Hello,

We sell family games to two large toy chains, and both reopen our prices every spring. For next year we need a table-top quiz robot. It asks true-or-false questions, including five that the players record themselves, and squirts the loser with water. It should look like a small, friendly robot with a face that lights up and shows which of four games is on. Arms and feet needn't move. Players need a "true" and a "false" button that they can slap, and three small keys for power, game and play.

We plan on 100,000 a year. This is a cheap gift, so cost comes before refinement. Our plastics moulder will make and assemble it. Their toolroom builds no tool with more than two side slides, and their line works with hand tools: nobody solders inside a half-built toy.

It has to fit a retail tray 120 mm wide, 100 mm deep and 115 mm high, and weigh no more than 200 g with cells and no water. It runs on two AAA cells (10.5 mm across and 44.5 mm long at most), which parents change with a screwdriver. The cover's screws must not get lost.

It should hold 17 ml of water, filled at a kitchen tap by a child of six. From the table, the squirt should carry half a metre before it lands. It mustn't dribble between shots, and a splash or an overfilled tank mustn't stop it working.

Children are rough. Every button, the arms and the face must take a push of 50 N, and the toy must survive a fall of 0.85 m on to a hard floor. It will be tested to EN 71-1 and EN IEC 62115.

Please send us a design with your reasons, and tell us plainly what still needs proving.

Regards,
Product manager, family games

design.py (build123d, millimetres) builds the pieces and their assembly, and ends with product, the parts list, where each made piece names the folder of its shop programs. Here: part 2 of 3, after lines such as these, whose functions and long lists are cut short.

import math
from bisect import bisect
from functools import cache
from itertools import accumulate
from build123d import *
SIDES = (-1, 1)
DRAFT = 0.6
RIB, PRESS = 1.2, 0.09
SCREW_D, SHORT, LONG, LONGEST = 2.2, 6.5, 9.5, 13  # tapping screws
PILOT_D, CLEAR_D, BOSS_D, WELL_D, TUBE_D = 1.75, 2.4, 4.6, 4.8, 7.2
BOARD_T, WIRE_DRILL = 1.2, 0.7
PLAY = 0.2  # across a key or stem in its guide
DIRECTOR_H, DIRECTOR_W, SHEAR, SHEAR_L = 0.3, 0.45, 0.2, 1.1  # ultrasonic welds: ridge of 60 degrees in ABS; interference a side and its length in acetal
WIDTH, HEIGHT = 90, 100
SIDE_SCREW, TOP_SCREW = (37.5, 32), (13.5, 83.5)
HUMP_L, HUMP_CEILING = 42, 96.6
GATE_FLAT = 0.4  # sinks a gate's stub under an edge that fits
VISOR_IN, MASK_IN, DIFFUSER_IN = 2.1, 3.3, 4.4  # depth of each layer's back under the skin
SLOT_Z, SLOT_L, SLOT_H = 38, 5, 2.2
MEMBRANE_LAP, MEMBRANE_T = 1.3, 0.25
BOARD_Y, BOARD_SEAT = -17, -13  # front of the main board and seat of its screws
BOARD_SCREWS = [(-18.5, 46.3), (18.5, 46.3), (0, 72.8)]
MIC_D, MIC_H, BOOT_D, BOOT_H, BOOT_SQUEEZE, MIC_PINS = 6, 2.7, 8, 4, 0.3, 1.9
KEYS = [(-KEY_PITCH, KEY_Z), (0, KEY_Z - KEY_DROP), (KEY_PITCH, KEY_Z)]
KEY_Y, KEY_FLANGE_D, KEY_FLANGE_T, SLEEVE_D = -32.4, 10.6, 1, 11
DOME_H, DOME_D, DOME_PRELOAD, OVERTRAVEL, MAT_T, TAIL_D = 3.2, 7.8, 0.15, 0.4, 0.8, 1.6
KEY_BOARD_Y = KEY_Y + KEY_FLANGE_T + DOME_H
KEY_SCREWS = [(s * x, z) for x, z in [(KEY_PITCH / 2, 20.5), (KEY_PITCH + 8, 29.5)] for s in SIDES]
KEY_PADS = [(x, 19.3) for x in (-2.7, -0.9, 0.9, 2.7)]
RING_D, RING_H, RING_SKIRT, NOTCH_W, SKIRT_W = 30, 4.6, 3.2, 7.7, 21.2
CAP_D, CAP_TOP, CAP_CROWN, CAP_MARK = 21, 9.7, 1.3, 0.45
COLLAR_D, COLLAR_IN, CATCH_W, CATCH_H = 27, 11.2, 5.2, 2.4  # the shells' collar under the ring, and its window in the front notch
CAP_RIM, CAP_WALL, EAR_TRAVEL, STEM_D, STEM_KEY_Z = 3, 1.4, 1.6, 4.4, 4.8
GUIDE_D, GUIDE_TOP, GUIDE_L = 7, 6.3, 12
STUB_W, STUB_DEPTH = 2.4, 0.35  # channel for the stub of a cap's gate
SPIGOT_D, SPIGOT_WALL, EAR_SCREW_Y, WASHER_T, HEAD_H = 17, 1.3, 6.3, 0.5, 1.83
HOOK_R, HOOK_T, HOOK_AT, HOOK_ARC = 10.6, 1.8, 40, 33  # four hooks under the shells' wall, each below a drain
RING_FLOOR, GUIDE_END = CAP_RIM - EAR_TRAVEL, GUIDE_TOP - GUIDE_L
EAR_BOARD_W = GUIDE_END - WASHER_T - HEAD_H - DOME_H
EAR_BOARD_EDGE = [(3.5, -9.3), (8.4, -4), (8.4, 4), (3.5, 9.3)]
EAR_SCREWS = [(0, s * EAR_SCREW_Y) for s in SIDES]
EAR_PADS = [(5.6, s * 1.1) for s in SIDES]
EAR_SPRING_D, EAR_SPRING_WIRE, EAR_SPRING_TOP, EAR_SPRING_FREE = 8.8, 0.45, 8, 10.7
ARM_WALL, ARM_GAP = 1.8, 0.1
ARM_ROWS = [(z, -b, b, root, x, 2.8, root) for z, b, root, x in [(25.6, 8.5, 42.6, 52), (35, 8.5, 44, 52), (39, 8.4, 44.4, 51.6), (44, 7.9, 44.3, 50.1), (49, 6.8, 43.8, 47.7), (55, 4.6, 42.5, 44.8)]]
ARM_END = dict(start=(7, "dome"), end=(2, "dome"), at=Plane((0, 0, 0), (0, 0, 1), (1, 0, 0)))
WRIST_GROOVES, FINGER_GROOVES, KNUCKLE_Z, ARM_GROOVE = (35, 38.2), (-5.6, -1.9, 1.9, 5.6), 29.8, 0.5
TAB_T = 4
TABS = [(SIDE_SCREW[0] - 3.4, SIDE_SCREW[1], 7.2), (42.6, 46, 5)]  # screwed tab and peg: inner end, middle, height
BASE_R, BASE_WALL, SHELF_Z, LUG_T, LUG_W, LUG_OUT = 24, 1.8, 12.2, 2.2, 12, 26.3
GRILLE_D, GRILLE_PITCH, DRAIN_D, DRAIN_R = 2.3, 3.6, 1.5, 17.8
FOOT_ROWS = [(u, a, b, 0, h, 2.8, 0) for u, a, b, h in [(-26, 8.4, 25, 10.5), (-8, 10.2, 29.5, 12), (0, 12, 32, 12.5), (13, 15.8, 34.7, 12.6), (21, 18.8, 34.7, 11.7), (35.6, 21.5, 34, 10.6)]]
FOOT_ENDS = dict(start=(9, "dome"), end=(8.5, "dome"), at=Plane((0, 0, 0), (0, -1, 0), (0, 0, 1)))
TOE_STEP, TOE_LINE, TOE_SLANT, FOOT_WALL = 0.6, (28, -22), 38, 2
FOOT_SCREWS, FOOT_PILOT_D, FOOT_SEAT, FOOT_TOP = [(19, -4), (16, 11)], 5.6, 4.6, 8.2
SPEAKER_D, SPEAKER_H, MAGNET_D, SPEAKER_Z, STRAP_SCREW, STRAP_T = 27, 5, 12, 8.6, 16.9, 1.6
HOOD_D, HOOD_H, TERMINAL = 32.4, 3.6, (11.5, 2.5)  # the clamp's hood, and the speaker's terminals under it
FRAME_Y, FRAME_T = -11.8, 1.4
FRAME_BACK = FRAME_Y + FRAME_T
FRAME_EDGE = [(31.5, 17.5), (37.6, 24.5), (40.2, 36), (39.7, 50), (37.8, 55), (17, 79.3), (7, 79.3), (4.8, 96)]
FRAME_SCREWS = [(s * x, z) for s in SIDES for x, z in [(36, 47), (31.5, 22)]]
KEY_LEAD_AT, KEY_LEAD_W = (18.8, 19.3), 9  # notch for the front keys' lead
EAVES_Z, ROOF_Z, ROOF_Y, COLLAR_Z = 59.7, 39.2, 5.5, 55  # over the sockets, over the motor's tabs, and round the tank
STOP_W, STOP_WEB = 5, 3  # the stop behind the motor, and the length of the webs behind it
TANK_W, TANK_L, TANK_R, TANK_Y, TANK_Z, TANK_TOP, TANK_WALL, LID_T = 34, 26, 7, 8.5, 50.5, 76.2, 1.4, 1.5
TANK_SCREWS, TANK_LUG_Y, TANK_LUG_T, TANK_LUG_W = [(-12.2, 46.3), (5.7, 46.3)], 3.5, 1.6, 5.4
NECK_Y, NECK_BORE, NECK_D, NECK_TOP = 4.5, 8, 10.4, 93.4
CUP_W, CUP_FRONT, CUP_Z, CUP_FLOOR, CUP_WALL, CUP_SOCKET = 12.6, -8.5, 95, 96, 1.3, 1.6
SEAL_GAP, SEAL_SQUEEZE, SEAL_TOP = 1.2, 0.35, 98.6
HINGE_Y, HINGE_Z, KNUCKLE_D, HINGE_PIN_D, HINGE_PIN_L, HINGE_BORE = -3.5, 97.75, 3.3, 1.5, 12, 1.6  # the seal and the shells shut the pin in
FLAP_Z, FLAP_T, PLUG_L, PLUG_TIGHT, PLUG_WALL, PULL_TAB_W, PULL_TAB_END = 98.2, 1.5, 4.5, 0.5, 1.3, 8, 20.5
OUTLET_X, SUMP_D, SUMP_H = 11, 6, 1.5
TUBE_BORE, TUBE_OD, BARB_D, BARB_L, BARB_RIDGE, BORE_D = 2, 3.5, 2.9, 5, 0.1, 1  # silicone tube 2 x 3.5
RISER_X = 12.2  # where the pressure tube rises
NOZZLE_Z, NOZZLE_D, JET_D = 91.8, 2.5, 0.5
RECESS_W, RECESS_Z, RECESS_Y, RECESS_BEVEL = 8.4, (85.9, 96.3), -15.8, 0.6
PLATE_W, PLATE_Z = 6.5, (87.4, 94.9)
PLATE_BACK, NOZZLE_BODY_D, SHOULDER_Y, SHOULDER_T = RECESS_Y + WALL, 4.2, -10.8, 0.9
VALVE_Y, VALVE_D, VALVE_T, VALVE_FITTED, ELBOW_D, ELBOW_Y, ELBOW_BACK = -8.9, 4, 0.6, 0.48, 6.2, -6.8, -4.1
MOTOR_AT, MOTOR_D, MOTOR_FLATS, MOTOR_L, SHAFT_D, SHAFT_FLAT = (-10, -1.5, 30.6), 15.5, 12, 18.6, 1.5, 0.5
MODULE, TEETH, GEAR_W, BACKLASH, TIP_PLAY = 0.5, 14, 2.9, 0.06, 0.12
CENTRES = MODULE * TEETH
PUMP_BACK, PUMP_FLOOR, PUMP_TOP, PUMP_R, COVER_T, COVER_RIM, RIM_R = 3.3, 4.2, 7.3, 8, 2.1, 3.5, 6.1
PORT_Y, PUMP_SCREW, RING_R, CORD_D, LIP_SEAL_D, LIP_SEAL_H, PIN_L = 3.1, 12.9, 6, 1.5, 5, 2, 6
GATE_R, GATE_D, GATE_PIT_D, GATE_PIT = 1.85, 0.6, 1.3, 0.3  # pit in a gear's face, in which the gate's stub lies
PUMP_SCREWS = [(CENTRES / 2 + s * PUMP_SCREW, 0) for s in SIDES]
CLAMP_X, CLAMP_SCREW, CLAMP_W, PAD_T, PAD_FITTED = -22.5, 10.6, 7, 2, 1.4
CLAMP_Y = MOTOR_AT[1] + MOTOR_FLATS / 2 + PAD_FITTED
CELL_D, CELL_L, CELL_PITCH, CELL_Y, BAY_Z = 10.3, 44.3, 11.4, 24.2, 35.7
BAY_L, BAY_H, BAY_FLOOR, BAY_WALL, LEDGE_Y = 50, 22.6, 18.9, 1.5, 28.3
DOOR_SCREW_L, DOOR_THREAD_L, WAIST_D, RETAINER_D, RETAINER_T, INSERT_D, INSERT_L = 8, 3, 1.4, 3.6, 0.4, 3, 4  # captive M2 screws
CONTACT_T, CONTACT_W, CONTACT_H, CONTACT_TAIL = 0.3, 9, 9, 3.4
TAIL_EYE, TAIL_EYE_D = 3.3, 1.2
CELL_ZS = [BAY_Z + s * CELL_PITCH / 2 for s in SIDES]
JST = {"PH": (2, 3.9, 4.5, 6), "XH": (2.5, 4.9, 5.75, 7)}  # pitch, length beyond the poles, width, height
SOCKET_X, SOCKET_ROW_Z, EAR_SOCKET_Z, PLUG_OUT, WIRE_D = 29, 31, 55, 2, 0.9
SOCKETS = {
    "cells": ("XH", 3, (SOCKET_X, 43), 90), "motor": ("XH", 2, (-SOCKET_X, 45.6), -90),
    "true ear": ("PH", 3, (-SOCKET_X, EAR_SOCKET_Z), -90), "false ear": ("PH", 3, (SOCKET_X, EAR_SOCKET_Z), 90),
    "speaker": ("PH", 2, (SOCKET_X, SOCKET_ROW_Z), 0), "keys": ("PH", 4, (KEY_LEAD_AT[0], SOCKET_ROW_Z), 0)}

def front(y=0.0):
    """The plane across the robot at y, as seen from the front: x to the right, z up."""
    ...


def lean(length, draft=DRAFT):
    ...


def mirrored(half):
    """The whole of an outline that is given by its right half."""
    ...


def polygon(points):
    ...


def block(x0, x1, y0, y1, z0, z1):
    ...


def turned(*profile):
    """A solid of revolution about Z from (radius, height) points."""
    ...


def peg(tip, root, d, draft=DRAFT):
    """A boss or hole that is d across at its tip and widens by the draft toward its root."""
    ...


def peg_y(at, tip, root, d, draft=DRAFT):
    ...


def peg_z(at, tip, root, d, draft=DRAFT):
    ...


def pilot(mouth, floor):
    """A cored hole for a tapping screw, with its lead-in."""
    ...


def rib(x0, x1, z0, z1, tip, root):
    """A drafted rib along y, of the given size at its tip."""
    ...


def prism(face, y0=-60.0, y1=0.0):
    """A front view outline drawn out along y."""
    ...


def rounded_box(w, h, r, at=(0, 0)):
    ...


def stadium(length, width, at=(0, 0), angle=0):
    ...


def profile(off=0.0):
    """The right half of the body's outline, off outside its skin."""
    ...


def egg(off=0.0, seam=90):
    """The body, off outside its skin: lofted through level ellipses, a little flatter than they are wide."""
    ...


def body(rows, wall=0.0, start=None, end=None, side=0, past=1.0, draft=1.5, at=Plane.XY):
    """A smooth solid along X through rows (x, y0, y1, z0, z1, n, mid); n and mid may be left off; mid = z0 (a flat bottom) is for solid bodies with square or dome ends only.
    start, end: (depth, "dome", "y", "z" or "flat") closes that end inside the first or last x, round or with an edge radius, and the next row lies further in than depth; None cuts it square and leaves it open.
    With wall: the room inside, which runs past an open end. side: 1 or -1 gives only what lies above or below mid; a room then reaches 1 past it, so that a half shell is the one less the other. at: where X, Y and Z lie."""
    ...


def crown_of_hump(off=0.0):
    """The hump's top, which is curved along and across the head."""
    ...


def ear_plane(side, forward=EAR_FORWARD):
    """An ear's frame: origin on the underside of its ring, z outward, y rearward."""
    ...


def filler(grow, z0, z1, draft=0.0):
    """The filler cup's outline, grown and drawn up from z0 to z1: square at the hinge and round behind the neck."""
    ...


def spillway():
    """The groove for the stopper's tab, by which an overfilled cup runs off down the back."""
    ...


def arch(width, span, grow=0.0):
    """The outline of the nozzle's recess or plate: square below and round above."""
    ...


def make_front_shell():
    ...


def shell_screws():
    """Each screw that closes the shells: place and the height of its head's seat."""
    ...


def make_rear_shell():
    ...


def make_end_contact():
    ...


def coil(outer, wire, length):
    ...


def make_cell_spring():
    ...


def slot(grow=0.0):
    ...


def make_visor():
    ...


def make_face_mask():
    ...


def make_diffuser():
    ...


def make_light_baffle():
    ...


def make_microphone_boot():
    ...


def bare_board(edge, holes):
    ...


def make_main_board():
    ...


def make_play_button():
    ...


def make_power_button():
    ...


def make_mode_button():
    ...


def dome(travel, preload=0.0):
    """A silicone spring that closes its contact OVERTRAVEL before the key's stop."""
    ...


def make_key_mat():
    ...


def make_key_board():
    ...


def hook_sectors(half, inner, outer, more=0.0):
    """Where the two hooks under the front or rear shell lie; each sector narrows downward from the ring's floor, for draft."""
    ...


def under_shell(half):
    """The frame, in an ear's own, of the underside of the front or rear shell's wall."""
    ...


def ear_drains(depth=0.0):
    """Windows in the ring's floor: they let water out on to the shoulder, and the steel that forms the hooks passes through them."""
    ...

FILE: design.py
def stem_radius(z):
    return STEM_D / 2 + lean(z - GUIDE_END)


def make_ear_ring():
    r, well, spigot, guide = RING_D / 2, CAP_D / 2 + 0.25, SPIGOT_D / 2, GUIDE_D / 2
    bore, rim = lambda z: stem_radius(z) + PLAY / 2, EAR_BOARD_W + MAT_T - 0.15
    rear_seat = (ear_plane(1).location.inverse() * ear_plane(1, 0).location) * block(-20, 20, -20, 20, -12, -RING_SKIRT)
    with BuildPart() as skirt:
        add(turned((r - 1.45, 0), (r, 0), (r - 0.1, -6), (r - 1.35, -6)))
        add(block(-SKIRT_W / 2, SKIRT_W / 2, -20, 20, -9, 0), mode=Mode.INTERSECT)
        add([block(-NOTCH_W / 2, NOTCH_W / 2, -20, 20, -9, 0), block(-20, 20, -20, 0, -9, -RING_SKIRT), rear_seat & block(-20, 20, 0, 20, -9, 0)], mode=Mode.SUBTRACT)
    with BuildPart() as p:
        add(turned((guide, 0), (guide, RING_FLOOR), (well, RING_FLOOR), (well + 0.05, RING_H - 0.3), (well + 0.35, RING_H), (r - 1.4, RING_H), (r - 0.5, RING_H - 0.9),
                   (r, 0), (r - 1.45, 0), (r - 1.7, RING_H - 1.5), (well + 1.3, RING_H - 1.5), (well + 1.25, 0)))
        add(skirt.part)
        add(turned((well, 0), (well + 1.25, 0), (well + 1.2, 0.1 - CATCH_H), (well + 0.05, 0.1 - CATCH_H)) & block(0.1 - CATCH_W / 2, CATCH_W / 2 - 0.1, -r, 0, -9, 1))  # tab in the collar's window
        add(turned((bore(GUIDE_END), GUIDE_END), (guide, GUIDE_END), (guide + 0.08, 0), (guide + 0.08, RING_FLOOR), (guide, GUIDE_TOP),
                   (bore(GUIDE_TOP) + 0.3, GUIDE_TOP), (bore(GUIDE_TOP), GUIDE_TOP - 0.3)))  # guide, whose mouth stands dry under the cap
        add(turned((spigot - SPIGOT_WALL - 0.12, 0), (spigot, 0), (spigot - 0.12, rim), (spigot - SPIGOT_WALL, rim)))  # spigot, which shuts on the dome's mat
        add([peg_z(at, EAR_BOARD_W, 0, BOSS_D - 0.6) for at in EAR_SCREWS])  # bosses for the board and their webs
        for s in SIDES:
            with BuildSketch():
                with Locations((0, s * (guide + 0.6))):
                    Rectangle(2.4, 2)
            extrude(amount=GUIDE_END + 0.3, taper=DRAFT)
        for half in SIDES:  # hooks
            add([sector & under_shell(half) * block(-20, 20, -20, 20, -HOOK_T, 0.5) for sector in hook_sectors(half, spigot - 0.6, HOOK_R)])
        add(ear_drains(), mode=Mode.SUBTRACT)
        with BuildSketch(Plane.XY.offset(RING_FLOOR)):  # channel in the back of the well, in which the stub of the cap's gate runs
            with Locations((0, well)):
                Rectangle(STUB_W, 2 * STUB_DEPTH)
        extrude(amount=RING_H, taper=-DRAFT, mode=Mode.SUBTRACT)
        with BuildSketch(Plane.XY.offset(GUIDE_TOP)):  # slot for the cap's key
            with Locations((0, guide / 2 + 0.5)):
                Rectangle(1.35, guide)
        extrude(amount=STEM_KEY_Z - EAR_TRAVEL - 0.2 - GUIDE_TOP, taper=DRAFT, mode=Mode.SUBTRACT)
        add([pilot((x, y, EAR_BOARD_W), (x, y, -0.5)) for x, y in EAR_SCREWS], mode=Mode.SUBTRACT)
    return p.part


def crown(off):
    """The ball of which a cap's top is a part, off outside it."""
    radius = ((CAP_D / 2) ** 2 + CAP_CROWN ** 2) / (2 * CAP_CROWN)
    return Solid.make_sphere(radius + off, Plane((0, 0, CAP_TOP - radius), z_dir=(1, 0, 0), x_dir=(0, 0, -1)))


def ear_cap(mark):
    with BuildPart() as p:
        add(peg_z((0, 0), CAP_TOP + 1, CAP_RIM, CAP_D - 0.2, 0.8) & crown(0))
        fillet(p.edges().filter_by(GeomType.CIRCLE).sort_by(Axis.Z)[-1], 1.2)
        add(peg_z((0, 0), CAP_TOP, CAP_RIM, CAP_D - 0.2 - 2 * CAP_WALL, 0.8) & crown(-CAP_WALL - 0.1), mode=Mode.SUBTRACT)
        add(extrude(mark, CAP_TOP + 1, mode=Mode.PRIVATE) - crown(-CAP_MARK), mode=Mode.SUBTRACT)
        add(peg_z((0, 0), EAR_SPRING_TOP, CAP_TOP - 1.2, EAR_SPRING_D + 0.6, 0))  # spring seat, stem and key
        add(turned((0, GUIDE_END), (STEM_D / 2 - 0.2, GUIDE_END), (stem_radius(GUIDE_END + 0.2), GUIDE_END + 0.2), (stem_radius(EAR_SPRING_TOP), EAR_SPRING_TOP), (0, EAR_SPRING_TOP)))
        with BuildSketch(Plane.XY.offset(EAR_SPRING_TOP)):
            with Locations((0, STEM_D / 2 + 0.1)):
                Rectangle(1.15, 2)
        extrude(amount=STEM_KEY_Z - EAR_SPRING_TOP, taper=DRAFT)
        add(pilot((0, 0, GUIDE_END), (0, 0, CAP_TOP - 1.8)), mode=Mode.SUBTRACT)
    return p.part


def make_true_cap():
    with BuildSketch() as tick:
        add(stadium(11, 2.2, (0, -1.6), -40))
        add(stadium(6.4, 2.2, (-1.8, 2.6), 45))
    return ear_cap(tick.sketch)


def make_false_cap():
    with BuildSketch() as cross:
        add([stadium(12, 2.2, angle=a) for a in (-45, 45)])
    return ear_cap(cross.sketch)


def make_ear_spring():
    return coil(EAR_SPRING_D, EAR_SPRING_WIRE, EAR_SPRING_TOP - RING_FLOOR)


def make_ear_dome():
    with BuildPart() as p:
        with BuildSketch():
            Circle(SPIGOT_D / 2)
            Circle(3.2, mode=Mode.SUBTRACT)
            add([stadium(2 * BOSS_D, BOSS_D - 0.5, (0, s * (EAR_SCREW_Y + BOSS_D / 2 + 0.25)), 90) for s in SIDES], mode=Mode.SUBTRACT)
            add(stadium(4.2, 2, (EAR_PADS[0][0], 0), 90), mode=Mode.SUBTRACT)  # room for the solder joints
        extrude(amount=MAT_T)
        add(dome(EAR_TRAVEL))
    return p.part


def make_ear_board():
    return bare_board(EAR_BOARD_EDGE, [(at, CLEAR_D) for at in EAR_SCREWS] + [(at, WIRE_DRILL) for at in EAR_PADS])


# Arms, base and feet


def flank(off=ARM_GAP):
    """What the shells sweep as they close along y; an arm lies outside it."""
    return prism(profile(off), -25, 25)


def make_arm():
    with BuildPart() as grooves:
        add([block(40, 60, -12, 12, h - ARM_GROOVE, h + ARM_GROOVE) for h in WRIST_GROOVES])
        add([block(40, 60, y - 0.3, y + 0.3, 20, KNUCKLE_Z + 0.3) for y in FINGER_GROOVES])
        add([block(40, 60, s * FINGER_GROOVES[-1], s * 12, KNUCKLE_Z - 0.3, KNUCKLE_Z + 0.3) for s in SIDES])
        add(body(ARM_ROWS, ARM_GROOVE, side=1, **ARM_END), mode=Mode.SUBTRACT)
    with BuildPart() as tab:
        for x, z, h in TABS:
            with BuildSketch(Plane.YZ.offset(x)):
                with Locations((0, z)):
                    Rectangle(TAB_T - 0.07, h)
            extrude(amount=20, taper=-DRAFT)
        add(body(ARM_ROWS, 1.1, side=1, **ARM_END) + block(30, 43.6, -5, 5, 20, 50), mode=Mode.INTERSECT)
        add(peg_y(SIDE_SCREW, -TAB_T, TAB_T, CLEAR_D, 0), mode=Mode.SUBTRACT)
    with BuildPart() as p:
        add(body(ARM_ROWS, side=1, **ARM_END))
        add(flank(), mode=Mode.SUBTRACT)
        add(body(ARM_ROWS, ARM_WALL, side=1, **ARM_END), mode=Mode.SUBTRACT)
        add(grooves.part, mode=Mode.SUBTRACT)
        add(tab.part)
    return p.part


def grille():
    """Place and size of the sound holes and the drains."""
    rings = [(k * GRILLE_PITCH, 6 * k) for k in (1, 2, 3)]
    holes = [(r * math.cos(2 * math.pi * i / n), r * math.sin(2 * math.pi * i / n)) for r, n in rings for i in range(n)]
    drains = [(s * DRAIN_R * math.sin(math.radians(a)), -DRAIN_R * math.cos(math.radians(a))) for a in (18, 30, 42, 158) for s in SIDES]
    return [(at, GRILLE_D) for at in [(0, 0), *holes]] + [(at, DRAIN_D) for at in drains]


def make_base():
    r, top, seat = BASE_R - 0.15, SHELF_Z + LUG_T, SPEAKER_D / 2
    feet = [(s * x, y) for x, y in FOOT_SCREWS for s in SIDES]
    with BuildPart() as inside:  # speaker seat and bosses
        add(turned((seat - 1.3, 4), (seat + 1.35, 4), (seat + 1.25, SPEAKER_Z + 2.2), (seat + 0.3, SPEAKER_Z + 2.2), (seat + 0.1, SPEAKER_Z + 1.8), (seat + 0.1, SPEAKER_Z), (seat - 1.2, SPEAKER_Z)))
        add([peg_z((0, s * STRAP_SCREW), SPEAKER_Z + SPEAKER_H, 4, BOSS_D) for s in SIDES])
        add([peg_z(at, FOOT_TOP + 1.4, 4, FOOT_PILOT_D + 2.6) for at in feet])
        add([peg_z(at, FOOT_SEAT + LONG + 1.6, 6, BOSS_D) for at in feet])
        add(egg(-0.9), mode=Mode.INTERSECT)
    with BuildPart() as p:
        add(peg_z((0, 0), top, 0, 2 * r, -1.5) & egg())
        add(peg_z((0, 0), top + 1, 0, 2 * (r - LUG_T - 0.1), -1.5) & egg(-BASE_WALL), mode=Mode.SUBTRACT)
        for s in SIDES:  # lugs over the shells' shelf, and keys in their seam
            add(block(s * (r - 1.2), s * LUG_OUT, -LUG_W / 2, LUG_W / 2, SHELF_Z, top))
            add(block(s * (r - 1), s * (BASE_R + 1.3), -1.35, 1.35, SHELF_Z - 1.1, SHELF_Z))
        add(inside.part)
        add([peg_z(at, 3, SPEAKER_Z + 1.5, d, 0) for at, d in grille()], mode=Mode.SUBTRACT)
        add([peg_z(at, FOOT_TOP, 4, FOOT_PILOT_D + 0.2, 3) for at in feet], mode=Mode.SUBTRACT)
        add([pilot((x, y, FOOT_TOP), (x, y, FOOT_SEAT + LONG + 0.7)) for x, y in feet], mode=Mode.SUBTRACT)
        add([pilot((0, s * STRAP_SCREW, SPEAKER_Z + SPEAKER_H), (0, s * STRAP_SCREW, 8)) for s in SIDES], mode=Mode.SUBTRACT)
    return p.part


@cache
def make_right_foot():
    toe = Plane((*TOE_LINE, 0), z_dir=(math.sin(math.radians(TOE_SLANT)), -math.cos(math.radians(TOE_SLANT)), 0.06))
    with BuildPart() as p:
        add(body(FOOT_ROWS, side=1, **FOOT_ENDS))
        add(toe * block(-20, 20, -20, 20, 0, 20) - body(FOOT_ROWS, TOE_STEP, side=1, **FOOT_ENDS), mode=Mode.SUBTRACT)
        add(egg(0.03), mode=Mode.SUBTRACT)
        add(body(FOOT_ROWS, FOOT_WALL, side=1, **FOOT_ENDS) - egg(1.6), mode=Mode.SUBTRACT)
        r = FOOT_PILOT_D / 2
        with Locations(*FOOT_SCREWS):  # pilots that stand in the base
            add(turned((0, FOOT_SEAT), (r, FOOT_SEAT), (r, FOOT_TOP - 0.3), (r - 0.3, FOOT_TOP), (0, FOOT_TOP)))
        add([peg_z(at, FOOT_TOP, FOOT_SEAT, CLEAR_D) for at in FOOT_SCREWS], mode=Mode.SUBTRACT)
    return p.part


def make_left_foot():
    with BuildPart() as p:
        add(make_right_foot())
        mirror(about=Plane.YZ, mode=Mode.REPLACE)
    return p.part


def make_speaker_clamp():
    """A hood that holds the speaker down and sheds drips outside its seat, to the drains."""
    r, screws = HOOD_D / 2, [(0, s * STRAP_SCREW) for s in SIDES]
    with BuildPart() as p:
        add(turned((r - 1.2, 0), (r, 0), (r - 0.05, -HOOD_H), (r - 0.9, -HOOD_H), (r - 1.15, 0.3 - HOOD_H)))
        add([peg_z(at, 0, -HOOD_H, BOSS_D + 0.4, 1.5) for at in screws], mode=Mode.SUBTRACT)
        add(block(0, r + 1, TERMINAL[1] - 1.6, TERMINAL[1] + 1.6, -HOOD_H, -0.9), mode=Mode.SUBTRACT)  # notch for the lead
        with BuildSketch():
            Circle(r)
            SlotCenterToCenter(2 * STRAP_SCREW, CLAMP_W, rotation=90)
            with Locations(*screws):
                Circle(CLEAR_D / 2, mode=Mode.SUBTRACT)
        extrude(amount=STRAP_T)
    return p.part


# Frame


def tank_plan(grow=0.0):
    return rounded_box(TANK_W + 2 * grow, TANK_L + 2 * grow, TANK_R + grow, (0, TANK_Y))


def tank_solid(grow=0.0):
    """The tank's outside, or its room; it narrows downward by the draft."""
    with BuildPart() as p:
        extrude(Pos(0, 0, TANK_TOP) * tank_plan(grow), TANK_TOP - TANK_Z + grow, dir=(0, 0, -1), taper=DRAFT)
    return p.part


def motor_outline(grow=0.0):
    with BuildSketch() as s:
        Circle(MOTOR_D / 2 + grow)
        Rectangle(2 * MOTOR_D, MOTOR_FLATS + 2 * grow, mode=Mode.INTERSECT)
    return s.face()


PUMP = Plane(MOTOR_AT, (0, 0, 1), (1, 0, 0))
CLAMP_SCREWS = [(CLAMP_X, MOTOR_AT[2] + s * CLAMP_SCREW) for s in SIDES]


def socket_size(name):
    series, poles, _, _ = SOCKETS[name]
    pitch, ends, width, height = JST[series]
    return (poles - 1) * pitch + ends, width, height


def make_frame():
    mx, my, mz = MOTOR_AT
    board_back = BOARD_Y + BOARD_T
    cradle, stop, stop_top = (mx - 6, mx - MOTOR_L + 1.6), mx - MOTOR_L - 0.15, my - 3.5
    with BuildPart() as seats:
        add([rib(x - RIB / 2, x + RIB / 2, mz - 9.2, mz + 9.2, my - 1, FRAME_BACK) for x in cradle])  # motor cradle
        add([rib(stop - RIB - STOP_WEB, cradle[1], mz + s * STOP_W / 2, mz + s * (STOP_W / 2 - RIB), stop_top, FRAME_BACK) for s in SIDES])  # webs that back the motor's stop and tie it to the cradle
        add(PUMP * Solid.extrude(motor_outline(0.02), (0, 0, stop - RIB / 2 - mx)), mode=Mode.SUBTRACT)
        add(rib(stop - RIB, stop, mz - STOP_W / 2, mz + STOP_W / 2, stop_top, FRAME_BACK))  # end stops, which keep the pump on its motor
        add(rib(PORT_X + COVER_RIM + 0.15, PORT_X + COVER_RIM + 0.15 + RIB, mz, mz + CENTRES, my - RIM_R, FRAME_BACK))
        add(rib(mx + 4.6, mx + 4.6 + RIB, mz - 1, mz + CENTRES + 1, my - PUMP_R - 0.05, FRAME_BACK))  # rest for the pump
        for x, z in TANK_SCREWS:  # bosses, rails and collar for the tank; a notch in the collar holds the pressure tube
            add([peg_y((x, z), TANK_LUG_Y, FRAME_BACK, BOSS_D), rib(x - RIB / 2, x + RIB / 2, z, TANK_Z - 0.15, TANK_LUG_Y - 0.5, FRAME_BACK)])
        notch = rib(RISER_X - TUBE_OD / 2, RISER_X + TUBE_OD / 2, COLLAR_Z - 1, COLLAR_Z + 3, ELBOW_Y - TUBE_OD / 2, 3)
        add(rib(-TANK_W / 2 - 1.6, TANK_W / 2 + 1.6, COLLAR_Z, COLLAR_Z + RIB, 1.5, FRAME_BACK) - tank_solid(0.1) - notch)
        add([peg_y(at, CLAMP_Y, FRAME_BACK, BOSS_D) for at in CLAMP_SCREWS])
        add([rib(s * 2, s * (2 + RIB), NOZZLE_Z - 7.5, NOZZLE_Z - 4, ELBOW_Y + 1, FRAME_BACK) for s in SIDES])  # fork that keeps the elbow's spigot upright
        add([rib(s * (SOCKET_X - 3), s * (SOCKET_X + 3), EAVES_Z, EAVES_Z + RIB, FRAME_BACK + 3, FRAME_BACK) for s in SIDES])  # eaves over the sockets
        add(rib(-SOCKET_X - 4, mx - MOTOR_L + 2, ROOF_Z, ROOF_Z + RIB, ROOF_Y, FRAME_BACK))  # roof over the motor's brushes and tabs
    with BuildPart() as p:
        with BuildSketch(front(FRAME_BACK)) as wall:
            add(polygon(mirrored(FRAME_EDGE)))
            fillet(wall.vertices(), 3)
            for s in SIDES:
                add(stadium(12, BOSS_D + 1, (s * (SIDE_SCREW[0] + 3.2), SIDE_SCREW[1])), mode=Mode.SUBTRACT)
            add(rounded_box(KEY_LEAD_W, 5, 1, (KEY_LEAD_AT[0], KEY_LEAD_AT[1] - 1)), mode=Mode.SUBTRACT)
            for name, (_, _, at, turn) in SOCKETS.items():
                with Locations(at):
                    RectangleRounded(*(v + 0.6 for v in socket_size(name)[:2]), 0.3, rotation=turn, mode=Mode.SUBTRACT)
            with Locations(*FRAME_SCREWS):
                Circle(CLEAR_D / 2, mode=Mode.SUBTRACT)
        extrude(amount=FRAME_T)
        add(seats.part)
        add([peg_y(at, board_back, FRAME_Y, TUBE_D) for at in BOARD_SCREWS])
        for at in BOARD_SCREWS:
            add([peg_y(at, BOARD_SEAT, FRAME_BACK + 0.1, WELL_D), peg_y(at, board_back, FRAME_Y, CLEAR_D, 0)], mode=Mode.SUBTRACT)
        add([pilot((x, y, z), (x, FRAME_BACK + 0.5, z)) for y, screws in ((CLAMP_Y, CLAMP_SCREWS), (TANK_LUG_Y, TANK_SCREWS)) for x, z in screws], mode=Mode.SUBTRACT)
        jet, seat = (0, NOZZLE_Z), SHOULDER_Y - SHOULDER_T  # the nozzle's seat, which keeps its joint on the wet side
        add(peg_y(jet, seat - 1, FRAME_Y, ELBOW_D + 2, 0))
        add([peg_y(jet, seat, FRAME_BACK + 0.1, ELBOW_D + 0.15, 2), peg_y(jet, seat - 2, seat, NOZZLE_BODY_D + 0.25, 0), peg_y(jet, seat - 0.3, seat, NOZZLE_BODY_D + 0.25, 45)], mode=Mode.SUBTRACT)
    return p.part


def make_motor_clamp():
    with BuildPart() as p:
        with BuildSketch():
            SlotCenterToCenter(2 * CLAMP_SCREW, CLAMP_W, rotation=90)
            with GridLocations(0, 2 * CLAMP_SCREW, 1, 2):
                Circle(CLEAR_D / 2, mode=Mode.SUBTRACT)
        extrude(amount=STRAP_T)
        add([block(s * CLAMP_W / 2, s * (CLAMP_W / 2 - 1), 2 - CLAMP_SCREW, CLAMP_SCREW - 2, STRAP_T, STRAP_T + 1.4) for s in SIDES])
    return p.part


def make_motor_pad():
    with BuildPart() as p:
        with BuildSketch():
            RectangleRounded(CLAMP_W, 10, 1)
        extrude(amount=PAD_T)
    return p.part


# Water


def barb(root, way):
    """A spigot for the tube, with a ridge and a lead-in."""
    r = BARB_D / 2
    return Plane(root, z_dir=way) * turned((0, -0.3), (r + 0.06, -0.3), (r, BARB_L - 2.2), (r + BARB_RIDGE, BARB_L - 1.9), (r - 0.15, BARB_L), (0, BARB_L))


OUTLET = (OUTLET_X, MOTOR_AT[1] + PORT_Y)


def make_tank():
    floor = TANK_Z + TANK_WALL
    with BuildPart() as p:
        add(tank_solid())
        fillet(p.faces().sort_by(Axis.Z)[0].edges(), 2)
        with BuildPart(mode=Mode.SUBTRACT) as room:
            add(tank_solid(-TANK_WALL))
            fillet(room.faces().sort_by(Axis.Z)[0].edges(), 0.6)
        add([peg_z(OUTLET, TANK_Z - SUMP_H, floor - 0.1, SUMP_D + 2.4, 2), barb((*OUTLET, TANK_Z - SUMP_H), (0, 0, -1))])
        for x, z in TANK_SCREWS:  # forks for the screws
            with BuildSketch(Plane.XY.offset(TANK_Z + 0.3)):
                with Locations((x, TANK_LUG_Y + TANK_LUG_T / 2)):
                    Rectangle(TANK_LUG_W + 0.1, TANK_LUG_T + 0.08)
            extrude(amount=z - 2.2 - TANK_Z - 0.3, taper=0.5)
            add(prism(stadium(10, CLEAR_D, (x, z - 5 + CLEAR_D / 2), 90), TANK_LUG_Y - 1, TANK_LUG_Y + 3), mode=Mode.SUBTRACT)
        add([peg_z(OUTLET, floor - SUMP_H, floor + 0.5, SUMP_D, 0), peg_z(OUTLET, TANK_Z - SUMP_H - BARB_L, floor, BORE_D)], mode=Mode.SUBTRACT)
    return p.part


def make_tank_lid():
    """Its ridges are drawn as moulded: they melt into the tank's rim and the filler cup."""
    top, r, bore = LID_T + TANK_TOP, NECK_D / 2, NECK_BORE / 2
    with BuildPart() as p:
        extrude(Pos(0, 0, TANK_TOP) * tank_plan(), LID_T)
        with BuildSketch(Plane.XY.offset(TANK_TOP)):  # the tongue that locates the weld
            add(tank_plan(-TANK_WALL - 0.05))
            add(tank_plan(-TANK_WALL - 1.15), mode=Mode.SUBTRACT)
        extrude(amount=-1.5)
        chamfer(p.faces().sort_by(Axis.Z)[0].outer_wire().edges(), 0.3)
        with BuildSketch(Plane.XY.offset(TANK_TOP)):  # energy director, all round the middle of the rim
            add(tank_plan((DIRECTOR_W - TANK_WALL) / 2))
            add(tank_plan((-DIRECTOR_W - TANK_WALL) / 2), mode=Mode.SUBTRACT)
        extrude(amount=-DIRECTOR_H, taper=30)
        mid = (r + bore) / 2
        with Locations((0, NECK_Y)):  # the neck stands clear of the seam, which leaves the horn room all round
            add(turned((0, top), (r + 0.3, top), (r, NECK_TOP), (mid + DIRECTOR_W / 2, NECK_TOP), (mid + 0.05, NECK_TOP + DIRECTOR_H), (mid - 0.05, NECK_TOP + DIRECTOR_H), (mid - DIRECTOR_W / 2, NECK_TOP), (0, NECK_TOP)))
        with BuildSketch(Plane.XY.offset(top)):  # key for the cup
            with Locations((0, NECK_Y + r)):
                Rectangle(1.5, 2.2)
        extrude(amount=NECK_TOP - 0.2 - top, taper=0.5)
        add(peg_z((0, NECK_Y), NECK_TOP + 0.01, TANK_TOP, NECK_BORE, 1), mode=Mode.SUBTRACT)
    return p.part


def hinge_bore(x0=-CUP_W, x1=CUP_W):
    return peg((x0, HINGE_Y, HINGE_Z), (x1, HINGE_Y, HINGE_Z), HINGE_BORE, 0)


def make_filler_cup():
    """A funnel on the tank's neck, with the stopper's seat and the eyes of its hinge."""
    neck, r, bore, low = (0, NECK_Y), NECK_D / 2 + 0.08, NECK_BORE / 2, NECK_TOP - CUP_SOCKET
    with BuildPart() as p:
        add([filler(0, CUP_FLOOR, HEIGHT + 1, 0.5), filler(SEAL_GAP, CUP_Z, CUP_FLOOR)])
        add(crown_of_hump(-0.05), mode=Mode.INTERSECT)
        add(peg_z(neck, low, CUP_Z, CUP_W + 0.2))
        with BuildSketch(Plane.XY.offset(CUP_Z)):  # the stop behind the elbow
            with Locations((0, ELBOW_BACK + 1.5)):
                Rectangle(2, 3)
        extrude(amount=NOZZLE_Z - 2 - CUP_Z, taper=0.5)
        add([filler(-CUP_WALL, CUP_FLOOR, HEIGHT + 1, -0.5), spillway(), hinge_bore()], mode=Mode.SUBTRACT)
        with Locations(neck):
            add(turned((0, low - 3), (r + 0.35, low - 3), (r + 0.3, low), (r, low + 0.3), (r, NECK_TOP), (bore, NECK_TOP), (bore, CUP_FLOOR - 0.5), (bore + 0.5, CUP_FLOOR), (0, CUP_FLOOR)), mode=Mode.SUBTRACT)
        add(block(-0.7, 0.7, NECK_Y, NECK_Y + CUP_W, low, NECK_TOP), mode=Mode.SUBTRACT)
    return p.part

def make_filler_seal():
    """A band between the cup and the shells, whose flange lies under the hump's ceiling."""
    with BuildPart() as p:
        add([filler(SEAL_GAP + SEAL_SQUEEZE / 2, CUP_FLOOR, SEAL_TOP), filler(SEAL_GAP + 0.6, CUP_FLOOR, HUMP_CEILING)])
        add([filler(-SEAL_SQUEEZE / 2, CUP_Z, HEIGHT), spillway()], mode=Mode.SUBTRACT)
    return p.part


def make_stopper():
    """A hinged flap with a hollow plug and a pull tab. It swings past upright and lies on the cup's front rim."""
    w, r = CUP_W / 2 - CUP_WALL - 0.1, NECK_BORE / 2 - 0.1
    bead, tip = (NECK_BORE + PLUG_TIGHT) / 2, FLAP_Z - PLUG_L
    with BuildPart() as p:
        with BuildSketch(Plane.XY.offset(FLAP_Z)):
            add(polygon(mirrored([(w, HINGE_Y), (w, NECK_Y)])))
            with Locations((0, NECK_Y)):
                Circle(w)
            add(stadium(PULL_TAB_END - NECK_Y, PULL_TAB_W, (0, (PULL_TAB_END + NECK_Y) / 2), 90))
        extrude(amount=FLAP_T)
        add(peg((-w, HINGE_Y, HINGE_Z), (w, HINGE_Y, HINGE_Z), KNUCKLE_D, 0))
        add(peg_z((0, PULL_TAB_END - 2.2), FLAP_Z - 0.8, FLAP_Z, 3, 20))  # a pip for the finger
        with Locations((0, NECK_Y)):
            add(turned((r - PLUG_WALL, FLAP_Z), (r + 0.6, FLAP_Z), (r + 0.6, CUP_FLOOR), (r, CUP_FLOOR - 0.6), (bead, tip + 1.4), (bead, tip + 1), (r - 0.4, tip), (r - PLUG_WALL, tip)))
        add(block(r - 0.3, w + 1, NECK_Y - 0.25, NECK_Y + 0.25, tip, CUP_FLOOR + 0.4), mode=Mode.SUBTRACT)  # air vent
        add(hinge_bore(), mode=Mode.SUBTRACT)
    return p.part


def make_nozzle_plate():
    face = RECESS_Y - 0.1
    with BuildPart() as p:
        add(prism(arch(PLATE_W, PLATE_Z, -0.06), face, PLATE_BACK))
        chamfer(p.faces().sort_by(Axis.Y)[0].edges(), 0.3)
        add(prism(arch(PLATE_W, PLATE_Z, 1), PLATE_BACK, PLATE_BACK + 1))
        add([peg_y((0, NOZZLE_Z), -20, -10, NOZZLE_D + 0.1, 0), peg_y((0, NOZZLE_Z), face + 1, -10, NOZZLE_BODY_D - PRESS, 0)], mode=Mode.SUBTRACT)
        add([peg_y((0, NOZZLE_Z), y - deep, y + 0.01, d, 45) for y, deep, d in ((PLATE_BACK + 1, 0.5, NOZZLE_BODY_D - PRESS), (face + 1, 0.3, NOZZLE_D + 0.1))], mode=Mode.SUBTRACT)  # lead-ins
    return p.part


def make_nozzle():
    """Along z from the valve's seat to the jet. Its spigot is drawn as moulded: it melts into the elbow until the shoulder lands."""
    step, tip, r = VALVE_Y - RECESS_Y - 0.9, VALVE_Y - RECESS_Y + 0.6, NOZZLE_BODY_D / 2
    spigot, shoulder_z = VALVE_D / 2 + SHEAR, VALVE_Y - SHOULDER_Y
    with BuildPart() as p:
        add(turned((1.25, 0), (spigot - 0.2, 0), (spigot, 0.2), (spigot, shoulder_z), (ELBOW_D / 2, shoulder_z), (ELBOW_D / 2, shoulder_z + SHOULDER_T), (r, shoulder_z + SHOULDER_T), (r, step - 0.3), (r - 0.3, step),
                   (NOZZLE_D / 2, step), (NOZZLE_D / 2, tip - 0.2), (NOZZLE_D / 2 - 0.2, tip), (JET_D / 2, tip), (JET_D / 2, tip - 0.7), (0.5, step - 0.3), (1.2, step - 1.1)))
        add(block(ELBOW_D / 2 - GATE_FLAT, ELBOW_D, -ELBOW_D, ELBOW_D, 0, tip), mode=Mode.SUBTRACT)  # flat on the shoulder for the gate
    return p.part


def make_elbow():
    """Its socket is stepped for a shear weld: a lead that centres the nozzle, then the narrower length that melts."""
    at, low, lead = (0, NOZZLE_Z), NOZZLE_Z - ELBOW_D / 2, VALVE_D + 2 * SHEAR + 0.05
    with BuildPart() as p:
        add([peg_y(at, ELBOW_Y, SHOULDER_Y, ELBOW_D, -0.5), peg_y(at, ELBOW_Y, ELBOW_BACK, ELBOW_D, -8)])
        add(barb((0, ELBOW_Y, low + 0.2), (0, 0, -1)))
        add([peg_y(at, SHOULDER_Y, VALVE_Y + VALVE_FITTED, VALVE_D, 0), peg_y(at, SHOULDER_Y, VALVE_Y - SHEAR_L, lead, 0), peg_y(at, ELBOW_Y + 0.9, VALVE_Y, 1.6, 2)], mode=Mode.SUBTRACT)
        add(peg_z((0, ELBOW_Y), NOZZLE_Z, low - BARB_L, BORE_D), mode=Mode.SUBTRACT)
    return p.part


def gear_blank():
    """An involute spur gear, 20 degree pressure angle, with a tooth on +x."""
    pitch = MODULE * TEETH / 2
    base, tip, root = pitch * math.cos(math.radians(20)), pitch + MODULE, pitch - 1.25 * MODULE
    involute = lambda r: math.tan(math.acos(base / r)) - math.acos(base / r)
    half = lambda r: (math.pi * MODULE / 2 - BACKLASH) / (2 * pitch) + involute(pitch) - involute(max(r, base))
    spot = lambda r, a: (r * math.cos(a), r * math.sin(a))
    with BuildPart() as p:
        with BuildSketch():
            with BuildLine():
                for k in range(TEETH):
                    a, step = 2 * math.pi * k / TEETH, 2 * math.pi / TEETH
                    for s in SIDES:
                        Line(spot(root, a + s * half(root)), spot(base, a + s * half(base)))
                        ThreePointArc(*(spot(r, a + s * half(r)) for r in (base, pitch + 0.1, tip)))
                    ThreePointArc(*(spot(tip, a + s * half(tip)) for s in (-1, 0, 1)))
                    ThreePointArc(spot(root, a + half(root)), spot(root - 0.05, a + step / 2), spot(root, a + step - half(root)))
            make_face()
        extrude(amount=GEAR_W)
        add(peg_z((-GATE_R, 0), GEAR_W - GATE_PIT, GEAR_W, GATE_PIT_D - 0.2, 18), mode=Mode.SUBTRACT)
    return p.part


def make_drive_gear():
    with BuildPart() as p:
        add(gear_blank())
        with BuildSketch():
            Circle(SHAFT_D / 2 - 0.02)
            with Locations((SHAFT_FLAT, 0)):
                Rectangle(1, 2, align=(Align.MIN, Align.CENTER), mode=Mode.SUBTRACT)
        extrude(amount=GEAR_W, mode=Mode.SUBTRACT)
    return p.part


def make_idler_gear():
    with BuildPart() as p:
        add(gear_blank())
        Hole(SHAFT_D / 2 + 0.07)
    return p.part


def racetrack(radius):
    return stadium(CENTRES + 2 * radius, 2 * radius, (CENTRES / 2, 0))


def pump_outline():
    with BuildSketch() as s:
        add(racetrack(PUMP_R))
        add(stadium(2 * PUMP_SCREW + 5, 5, (CENTRES / 2, 0)))
    return s.face()


def make_pump_body():
    with BuildPart() as p:
        extrude(Pos(0, 0, PUMP_TOP) * pump_outline(), PUMP_TOP - PUMP_BACK, dir=(0, 0, -1), taper=DRAFT)
        extrude(Pos(0, 0, PUMP_TOP) * motor_outline(1.2), PUMP_TOP + 3, dir=(0, 0, -1), taper=DRAFT)  # sleeve for the motor
        extrude(motor_outline(-0.02), 3, dir=(0, 0, -1), mode=Mode.SUBTRACT)
        extrude(motor_outline(-0.5), PUMP_BACK, dir=(0, 0, 1), taper=DRAFT, mode=Mode.SUBTRACT)
        add([peg_z((0, 0), 0, PUMP_BACK, LIP_SEAL_D + 2.2), peg_z((CENTRES, 0), 1, PUMP_BACK, 3.8), *(peg_z(at, 1.2, PUMP_BACK, 4.6) for at in PUMP_SCREWS)])
        with BuildSketch(Plane.XY.offset(PUMP_FLOOR)):  # gear chamber and ports
            with Locations((0, 0), (CENTRES, 0)):
                Circle(CENTRES / 2 + MODULE + TIP_PLAY)
            add(stadium(2 * PORT_Y + 2, 2, (CENTRES / 2, 0), 90))
        extrude(amount=5, mode=Mode.SUBTRACT)
        with BuildSketch(Plane.XY.offset(PUMP_TOP)):  # O-ring groove
            add(racetrack(RING_R + 0.65 * CORD_D))
            add(racetrack(RING_R - 0.65 * CORD_D), mode=Mode.SUBTRACT)
        extrude(amount=-0.78 * CORD_D, mode=Mode.SUBTRACT)
        add(turned((0, 0), (LIP_SEAL_D / 2 + 0.3, 0), (LIP_SEAL_D / 2, 0.4), (LIP_SEAL_D / 2, PUMP_BACK), (0.95, PUMP_BACK), (0.95, PUMP_TOP), (0, PUMP_TOP)), mode=Mode.SUBTRACT)
        add(peg_z((CENTRES, 0), PUMP_TOP + 1 - PIN_L, PUMP_TOP, SHAFT_D - 0.04, 0), mode=Mode.SUBTRACT)
        add([pilot((x, y, PUMP_TOP), (x, y, 2)) for x, y in PUMP_SCREWS], mode=Mode.SUBTRACT)
    return p.part


def make_pump_cover():
    ports = [(CENTRES / 2, s * PORT_Y) for s in SIDES]
    with BuildPart() as p:
        extrude(pump_outline(), COVER_T, dir=(0, 0, 1))
        with BuildSketch(Plane.XY.offset(COVER_T)):  # rims that keep it flat against the O-ring
            add(racetrack(PUMP_R - 0.1))
            add(racetrack(RIM_R), mode=Mode.SUBTRACT)
            Rectangle(50, WELL_D + 0.6, mode=Mode.SUBTRACT)
        extrude(amount=COVER_RIM, taper=1.5)
        add([peg_z((CENTRES, 0), COVER_T + 0.4, COVER_T, 3.4, 10), *(barb((*at, COVER_T), (0, 0, 1)) for at in ports)])
        add([peg_z(at, COVER_T + BARB_L, 0, BORE_D) for at in ports], mode=Mode.SUBTRACT)
        add([peg_z((CENTRES, 0), 1.2, 0, SHAFT_D + 0.05, 2), *(peg_z(at, 0, COVER_T, CLEAR_D, 0) for at in PUMP_SCREWS)], mode=Mode.SUBTRACT)
    return p.part


# Bought parts


def hose(path):
    with BuildPart() as p:
        with BuildSketch(Plane(path @ 0, z_dir=path % 0)):
            Circle(TUBE_OD / 2)
            Circle(TUBE_BORE / 2, mode=Mode.SUBTRACT)
        sweep(path=path)
        for end, way in ((path @ 0, path % 0), (path @ 1, -(path % 1))):  # the ends are drawn only partly stretched over their spigots
            add(peg(end, end + way * (BARB_L - 0.5), TUBE_OD + 0.3, 0))
            add(peg(end, end + way * (BARB_L - 0.5), BARB_D - 0.16, 0), mode=Mode.SUBTRACT)
    return p.part


PORT_X, PORT_Z = MOTOR_AT[0] + PUMP_TOP + COVER_T, MOTOR_AT[2] + CENTRES / 2


def make_suction_tube():
    y = OUTLET[1]
    with BuildLine() as path:
        FilletPolyline((PORT_X + 0.5, y, PORT_Z), (OUTLET_X, y, PORT_Z), (OUTLET_X, y, TANK_Z - SUMP_H - 0.5), radius=6.5)
    return hose(path.wire())


def make_pressure_tube():
    y, top = MOTOR_AT[1] - PORT_Y, NOZZLE_Z - ELBOW_D / 2 - 0.3
    with BuildLine() as path:
        FilletPolyline((PORT_X + 0.5, y, PORT_Z), (RISER_X, y, PORT_Z), (RISER_X, ELBOW_Y, 48), (RISER_X, ELBOW_Y, 61), (0, ELBOW_Y, 79), (0, ELBOW_Y, top), radius=7.5)
    return hose(path.wire())


def make_check_valve():
    """A duckbill, along z from the back of its flange. The tank's head opens it, so the pump primes itself."""
    with BuildPart() as p:
        add(turned((0.65, 0), (VALVE_D / 2, 0), (VALVE_D / 2, VALVE_T), (1.05, VALVE_T), (1.05, 2), (0.6, 3.3), (0.35, 3.3), (0.65, 2)))  # its lips are flat and shut at rest
    return p.part


def make_strainer():
    with BuildPart() as p:
        add(turned((SUMP_D / 2 - 0.7, 0), (SUMP_D / 2, 0), (SUMP_D / 2, SUMP_H), (0, SUMP_H), (0, SUMP_H - 0.3), (SUMP_D / 2 - 0.7, SUMP_H - 0.3)))
        with BuildSketch():  # the mesh is drawn coarse
            with GridLocations(1.2, 1.2, 3, 3):
                Rectangle(0.9, 0.9)
        extrude(amount=SUMP_H, mode=Mode.SUBTRACT)
    return p.part


def make_o_ring():
    with BuildPart() as p:
        with BuildSketch():
            add(racetrack(RING_R + CORD_D / 2))
            add(racetrack(RING_R - CORD_D / 2), mode=Mode.SUBTRACT)
        extrude(amount=CORD_D)
        fillet(p.edges().group_by(Axis.Z)[0] + p.edges().group_by(Axis.Z)[-1], 0.48 * CORD_D)
    return p.part


def make_shaft_seal():
    r, lip = LIP_SEAL_D / 2 + 0.08, SHAFT_D / 2 - 0.02
    with BuildPart() as p:
        add(turned((1, 0), (r, 0), (r, LIP_SEAL_H - 0.2), (r - 0.2, LIP_SEAL_H), (r - 0.7, LIP_SEAL_H), (r - 0.8, 0.7), (1.3, 0.7), (1.15, 1.7), (lip, 1.7), (lip, 1.2)))
    return p.part


def make_motor_case():
    with BuildPart() as p:
        extrude(motor_outline(), MOTOR_L, dir=(0, 0, -1))
        add([peg_z((0, 0), 0, 1, 4.5, 0), peg_z((0, 0), -MOTOR_L, -MOTOR_L - 0.8, 4.5, 0)])
        add([block(s * 4.8, s * 5.1, -0.8, 0.8, -MOTOR_L, -MOTOR_L - 2.4) for s in SIDES])
        add(peg_z((0, 0), 1, 1 - MOTOR_L, SHAFT_D + 0.06, 0), mode=Mode.SUBTRACT)
    return p.part


def make_motor_rotor():
    with BuildPart() as p:
        add(peg_z((0, 0), 1.1 - MOTOR_L, PUMP_TOP - 0.2, SHAFT_D, 0))
        add(block(SHAFT_FLAT, 2, -2, 2, PUMP_FLOOR + 0.05, 9), mode=Mode.SUBTRACT)
    return p.part


def make_pin(d, length):
    with BuildPart() as p:
        Cylinder(d / 2, length, align=(Align.CENTER, Align.CENTER, Align.MIN))
        chamfer(p.edges().filter_by(GeomType.CIRCLE), 0.15)
    return p.part


def make_speaker():
    r = SPEAKER_D / 2
    with BuildPart() as p:
        add(turned((0, 1), (4, 1.6), (r - 1.5, 0.4), (r - 1.5, 0), (r, 0), (r, 2.2), (r - 2, 2.2), (MAGNET_D / 2, 3), (MAGNET_D / 2, SPEAKER_H), (0, SPEAKER_H)))
        add(block(TERMINAL[0] - 4, TERMINAL[0], TERMINAL[1] - 1.5, TERMINAL[1] + 1.5, 2, 3.4))
    return p.part


def make_microphone():
    with BuildPart() as p:
        Cylinder(MIC_D / 2, MIC_H, align=(Align.CENTER, Align.CENTER, Align.MIN))
        add([peg_z((s * MIC_PINS / 2, 0), 0, -BOARD_T - 0.8, 0.45, 0) for s in SIDES])
    return p.part


def make_membrane():
    """It lets sound through the visor's slot and keeps water out; drawn as stuck to the visor's back."""
    with BuildPart() as p:
        add(slot(2 * MEMBRANE_LAP) & egg(-VISOR_IN - 0.01))
        add(egg(-VISOR_IN - MEMBRANE_T), mode=Mode.SUBTRACT)
    return p.part


def make_cell():
    r = CELL_D / 2
    with BuildPart() as p:
        add(turned((0, 0), (r - 0.4, 0), (r, 0.5), (r, CELL_L - 1.7), (r - 0.4, CELL_L - 1.2), (1.85, CELL_L - 1.2), (1.85, CELL_L), (0, CELL_L)))
    return p.part


def plug_body(name, more=0.0):
    """A plug's housing with its key; x runs along the poles, z away from the board."""
    length, width, height = socket_size(name)
    x, y = length / 2 - 0.7 + more, width / 2 - 0.7 + more
    return block(-x, x, -y, y, 1.5, height + PLUG_OUT) + block(-0.7 - more, 0.7 + more, 0, width / 2, 2.5, height + PLUG_OUT)


def make_socket(name):
    with BuildPart() as p:
        Box(*socket_size(name), align=(Align.CENTER, Align.CENTER, Align.MIN))  # its pins are left out
        add(plug_body(name, -0.01), mode=Mode.SUBTRACT)
    return p.part


def make_plug(name):
    length, width, height = socket_size(name)
    with BuildPart() as p:
        add(plug_body(name))
        add(block(-length / 2, length / 2, 0.7 - width / 2, width / 2, height + PLUG_OUT - 0.8, height + PLUG_OUT))  # flange to grip
    return p.part


def cross_recess(top):
    return [block(-a, a, -b, b, top - 0.8, top + 1) for a, b in ((1, 0.25), (0.25, 1))]


def make_tapping_screw(length):
    r = SCREW_D / 2
    with BuildPart() as p:
        add(turned((0, -length), (0.2, -length), (r, 1.76 - length), (r, 0), (2.1, 0), (2.1, 1.06), (1.4, HEAD_H), (0, HEAD_H)))
        add(cross_recess(HEAD_H), mode=Mode.SUBTRACT)
    return p.part


def make_door_screw():
    """An ISO 7045 M2 head on a waisted shank."""
    tip, end, waist = -DOOR_SCREW_L, DOOR_THREAD_L - DOOR_SCREW_L, WAIST_D / 2
    with BuildPart() as p:
        add(turned((0, tip), (0.75, tip), (1, tip + 0.24), (1, end), (waist, end), (waist, 0), (2, 0), (2, 0.72), (1.2, 1.6), (0, 1.6)))
        add(cross_recess(1.6), mode=Mode.SUBTRACT)
    return p.part


def make_door_retainer():
    return coil(RETAINER_D, (RETAINER_D - WAIST_D + 0.04) / 2, RETAINER_T)


def make_door_insert():
    with BuildPart() as p:
        add(turned((1, 0), (INSERT_D / 2, 0), (INSERT_D / 2, -INSERT_L), (1, -INSERT_L)))
    return p.part


def make_washer():
    with BuildPart() as p:
        add(turned((1.35, 0), (3, 0), (3, WASHER_T), (1.35, WASHER_T)))
    return p.part


# Places


def rear(x, y, z):
    """A place whose z points to the robot's back."""
    return Plane((x, y, z), (1, 0, 0), (0, 1, 0)).location


def socket_plane(name):
    _, _, (x, z), turn = SOCKETS[name]
    return Plane((x, BOARD_Y + BOARD_T, z), (math.cos(math.radians(turn)), 0, math.sin(math.radians(turn))), (0, 1, 0))


def pole(name, k):
    """Where the k-th wire leaves a plug; a plug of three poles has none in the middle."""
    series, poles, _, _ = SOCKETS[name]
    place = 2 * k if poles == 3 else k
    return socket_plane(name).from_local_coords(((place - (poles - 1) / 2) * JST[series][0], 0, socket_size(name)[2] + PLUG_OUT))


def ear_switch(side):
    """The frame of an ear's board and dome, which are turned so that the lead leaves below."""
    return ear_plane(side).location * Rot(0, 0, 90 - 90 * side)


def wire(colour, *corners, radius=3.2):
    """A lead that runs straight between its corners and rounds each."""
    points = [Vector(c) for c in corners]
    ways = [(b - a).normalized() for a, b in zip(points, points[1:])]
    through = [(points[0], ways[0])]
    for corner, before, after in zip(points[1:], ways, ways[1:]):
        back = radius * math.tan(math.radians(before.get_angle(after)) / 2)
        through += [(corner - before * back, before), (corner + after * back, after)]
    through.append((points[-1], ways[-1]))
    return {"d": WIRE_D, "finish": f"{colour} plastic", "through": [["frame", [round(v, 2) for v in p], [round(v, 3) for v in w]] for p, w in through]}


def leads():
    """Every lead is soldered to its own part on the bench, and has a loop that lets it be plugged in last, from the back."""
    tail_y, tail_x = BAY_FLOOR - TAIL_EYE, BAY_L / 2 - CONTACT_T  # on the tails' inner faces
    mx, my, mz = MOTOR_AT
    tab_x, out = mx - MOTOR_L - 1.9, []
    for k, colour in enumerate(("black", "red")):
        s = SIDES[k]
        p, z = pole("cells", 1 - k), CELL_ZS[1 - k]
        loop = [(x, y, p.Z) for x, y in ((p.X, -2.5), (38.5, -2.5), (38.5, 5), (10, 5), (10, tail_y))]  # lets the rear shell be laid aside
        out.append(wire(colour, p, *loop, (20, tail_y, z), (tail_x, tail_y, z)))
        p, y, z = pole("motor", k), ROOF_Y + 2.5 - 0.7 * s, mz + s * 4.95
        out.append(wire(colour, p, (p.X, y, p.Z), (tab_x, y, z), (tab_x, my + 0.8, z)))
        p, y, z = pole("speaker", k), TERMINAL[1] - 0.7 * s, SPEAKER_Z + 2.9
        out.append(wire(colour, p, (p.X, 8, p.Z), (p.X, 8, 21), (21.6 + 0.7 * s, y, 17), (18.3 + 0.7 * s, y, z), (TERMINAL[0], y, z)))
        for side, name in zip(SIDES, ("true ear", "false ear")):
            p = pole(name, k)
            pad, under = ((ear_switch(side) * Pos(*EAR_PADS[k], EAR_BOARD_W - BOARD_T - w)).position for w in (0, 6))
            out.append(wire(("blue", "white")[k], p, (p.X, 9, p.Z), (under.X, 9, p.Z), under, pad))
    for k, colour in enumerate(("green", "orange", "black", "yellow")):
        p, (x, z) = pole("keys", k), KEY_PADS[k]
        y = -18 - 1.1 * k
        out.append(wire(colour, p, (p.X, 8, p.Z), (p.X, 8, z), (p.X, y, z), (x, y, z), (x, KEY_BOARD_Y + BOARD_T, z)))
    return out


if __name__ == "__main__":
    ears = [ear_plane(s).location for s in SIDES]
    pump, flip = PUMP.location, Rot(180, 0, 0)
    keys = [front(KEY_Y).location * Pos(*at) for at in KEYS]
    microphone = front(BOARD_Y).location * Pos(0, SLOT_Z)
    nozzle = front(VALVE_Y).location * Pos(0, NOZZLE_Z)
    cell_end = BAY_L / 2 - CONTACT_T
    along = lambda s, x, z: Plane((x, CELL_Y, z), (0, 1, 0), (s, 0, 0)).location
    contact = lambda s, z: Plane((s * BAY_L / 2, BAY_FLOOR, z), (0, 0, s), (-s, 0, 0)).location
    at_socket, switches = {name: socket_plane(name).location for name in SOCKETS}, [ear_switch(s) for s in SIDES]
    ear_sockets = [at_socket["true ear"], at_socket["false ear"]]
    short, long, longest, washer = make_tapping_screw(SHORT), make_tapping_screw(LONG), make_tapping_screw(LONGEST), make_washer()
    ring, ear_spring, ear_dome, ear_board, arm = make_ear_ring(), make_ear_spring(), make_ear_dome(), make_ear_board(), make_arm()
    cell, cell_spring, end_contact = make_cell(), make_cell_spring(), make_end_contact()
    door_screw, door_retainer, door_insert = make_door_screw(), make_door_retainer(), make_door_insert()
    ear_socket, ear_plug = make_socket("true ear"), make_plug("true ear")
    gear_z = (PUMP_FLOOR + PUMP_TOP - GEAR_W) / 2

    assembly = Compound(children=[
        Location() * make_front_shell(),  # Front shell-1
        Location() * make_rear_shell(),  # Rear shell-1
        *[rear(x, y, z) * longest for (x, z), y in shell_screws()],  # Shell screw
        Location() * make_visor(),  # Visor-1
        Location() * make_membrane(),  # Membrane-1
        Location() * make_face_mask(),  # Face mask-1
        Location() * make_diffuser(),  # Diffuser-1
        Location() * make_light_baffle(),  # Light baffle-1
        front(BOARD_Y + BOARD_T).location * make_main_board(),  # Main board-1
        microphone * make_microphone(),  # Microphone-1
        microphone * make_microphone_boot(),  # Microphone boot-1
        at_socket["cells"] * make_socket("cells"),  # Cell socket-1
        at_socket["cells"] * make_plug("cells"),  # Cell plug-1
        at_socket["motor"] * make_socket("motor"),  # Motor socket-1
        at_socket["motor"] * make_plug("motor"),  # Motor plug-1
        at_socket["speaker"] * make_socket("speaker"),  # Speaker socket-1
        at_socket["speaker"] * make_plug("speaker"),  # Speaker plug-1
        *[place * ear_socket for place in ear_sockets],  # Ear socket
        *[place * ear_plug for place in ear_sockets],  # Ear plug
        at_socket["keys"] * make_socket("keys"),  # Key socket-1
        at_socket["keys"] * make_plug("keys"),  # Key plug-1
        Location() * make_frame(),  # Frame-1
        *[rear(x, BOARD_SEAT, z) * long for x, z in BOARD_SCREWS],  # Board screw
        *[rear(x, FRAME_BACK, z) * short for x, z in FRAME_SCREWS],  # Frame screw
        keys[0] * make_play_button(),  # Play button-1
        keys[1] * make_power_button(),  # Power button-1
        keys[2] * make_mode_button(),  # Mode button-1
        front(KEY_BOARD_Y).location * make_key_mat(),  # Key mat-1
        front(KEY_BOARD_Y + BOARD_T).location * make_key_board(),  # Key board-1
        *[rear(x, KEY_BOARD_Y + BOARD_T, z) * short for x, z in KEY_SCREWS],  # Key screw
        *[ear * ring for ear in ears],  # Ear ring
        ears[0] * make_true_cap(),  # True cap-1
        ears[1] * make_false_cap(),  # False cap-1
        *[ear * Pos(0, 0, RING_FLOOR) * ear_spring for ear in ears],  # Ear spring
        *[ear * Pos(0, 0, GUIDE_END) * flip * washer for ear in ears],  # Cap washer
        *[ear * Pos(0, 0, GUIDE_END - WASHER_T) * flip * short for ear in ears],  # Cap screw
        *[switch * Pos(0, 0, EAR_BOARD_W) * ear_dome for switch in switches],  # Ear dome
        *[switch * Pos(0, 0, EAR_BOARD_W - BOARD_T) * ear_board for switch in switches],  # Ear board
        *[ear * Pos(*at, EAR_BOARD_W - BOARD_T) * flip * short for ear in ears for at in EAR_SCREWS],  # Ear screw
        *[Rot(0, 0, angle) * arm for angle in (180, 0)],  # Arm
        Location() * make_base(),  # Base-1
        Location() * make_left_foot(),  # Left foot-1
        Location() * make_right_foot(),  # Right foot-1
        *[Pos(s * x, y, FOOT_SEAT) * flip * long for s in SIDES for x, y in FOOT_SCREWS],  # Foot screw
        Pos(0, 0, SPEAKER_Z) * make_speaker(),  # Speaker-1
        Pos(0, 0, SPEAKER_Z + SPEAKER_H) * make_speaker_clamp(),  # Speaker clamp-1
        *[Pos(0, s * STRAP_SCREW, SPEAKER_Z + SPEAKER_H + STRAP_T) * short for s in SIDES],  # Speaker screw
        Location() * make_tank(),  # Tank-1
        Location() * make_tank_lid(),  # Tank lid-1
        Pos(*OUTLET, TANK_Z + TANK_WALL - SUMP_H) * make_strainer(),  # Strainer-1
        *[rear(x, TANK_LUG_Y + TANK_LUG_T, z) * short for x, z in TANK_SCREWS],  # Tank screw
        Location() * make_filler_cup(),  # Filler cup-1
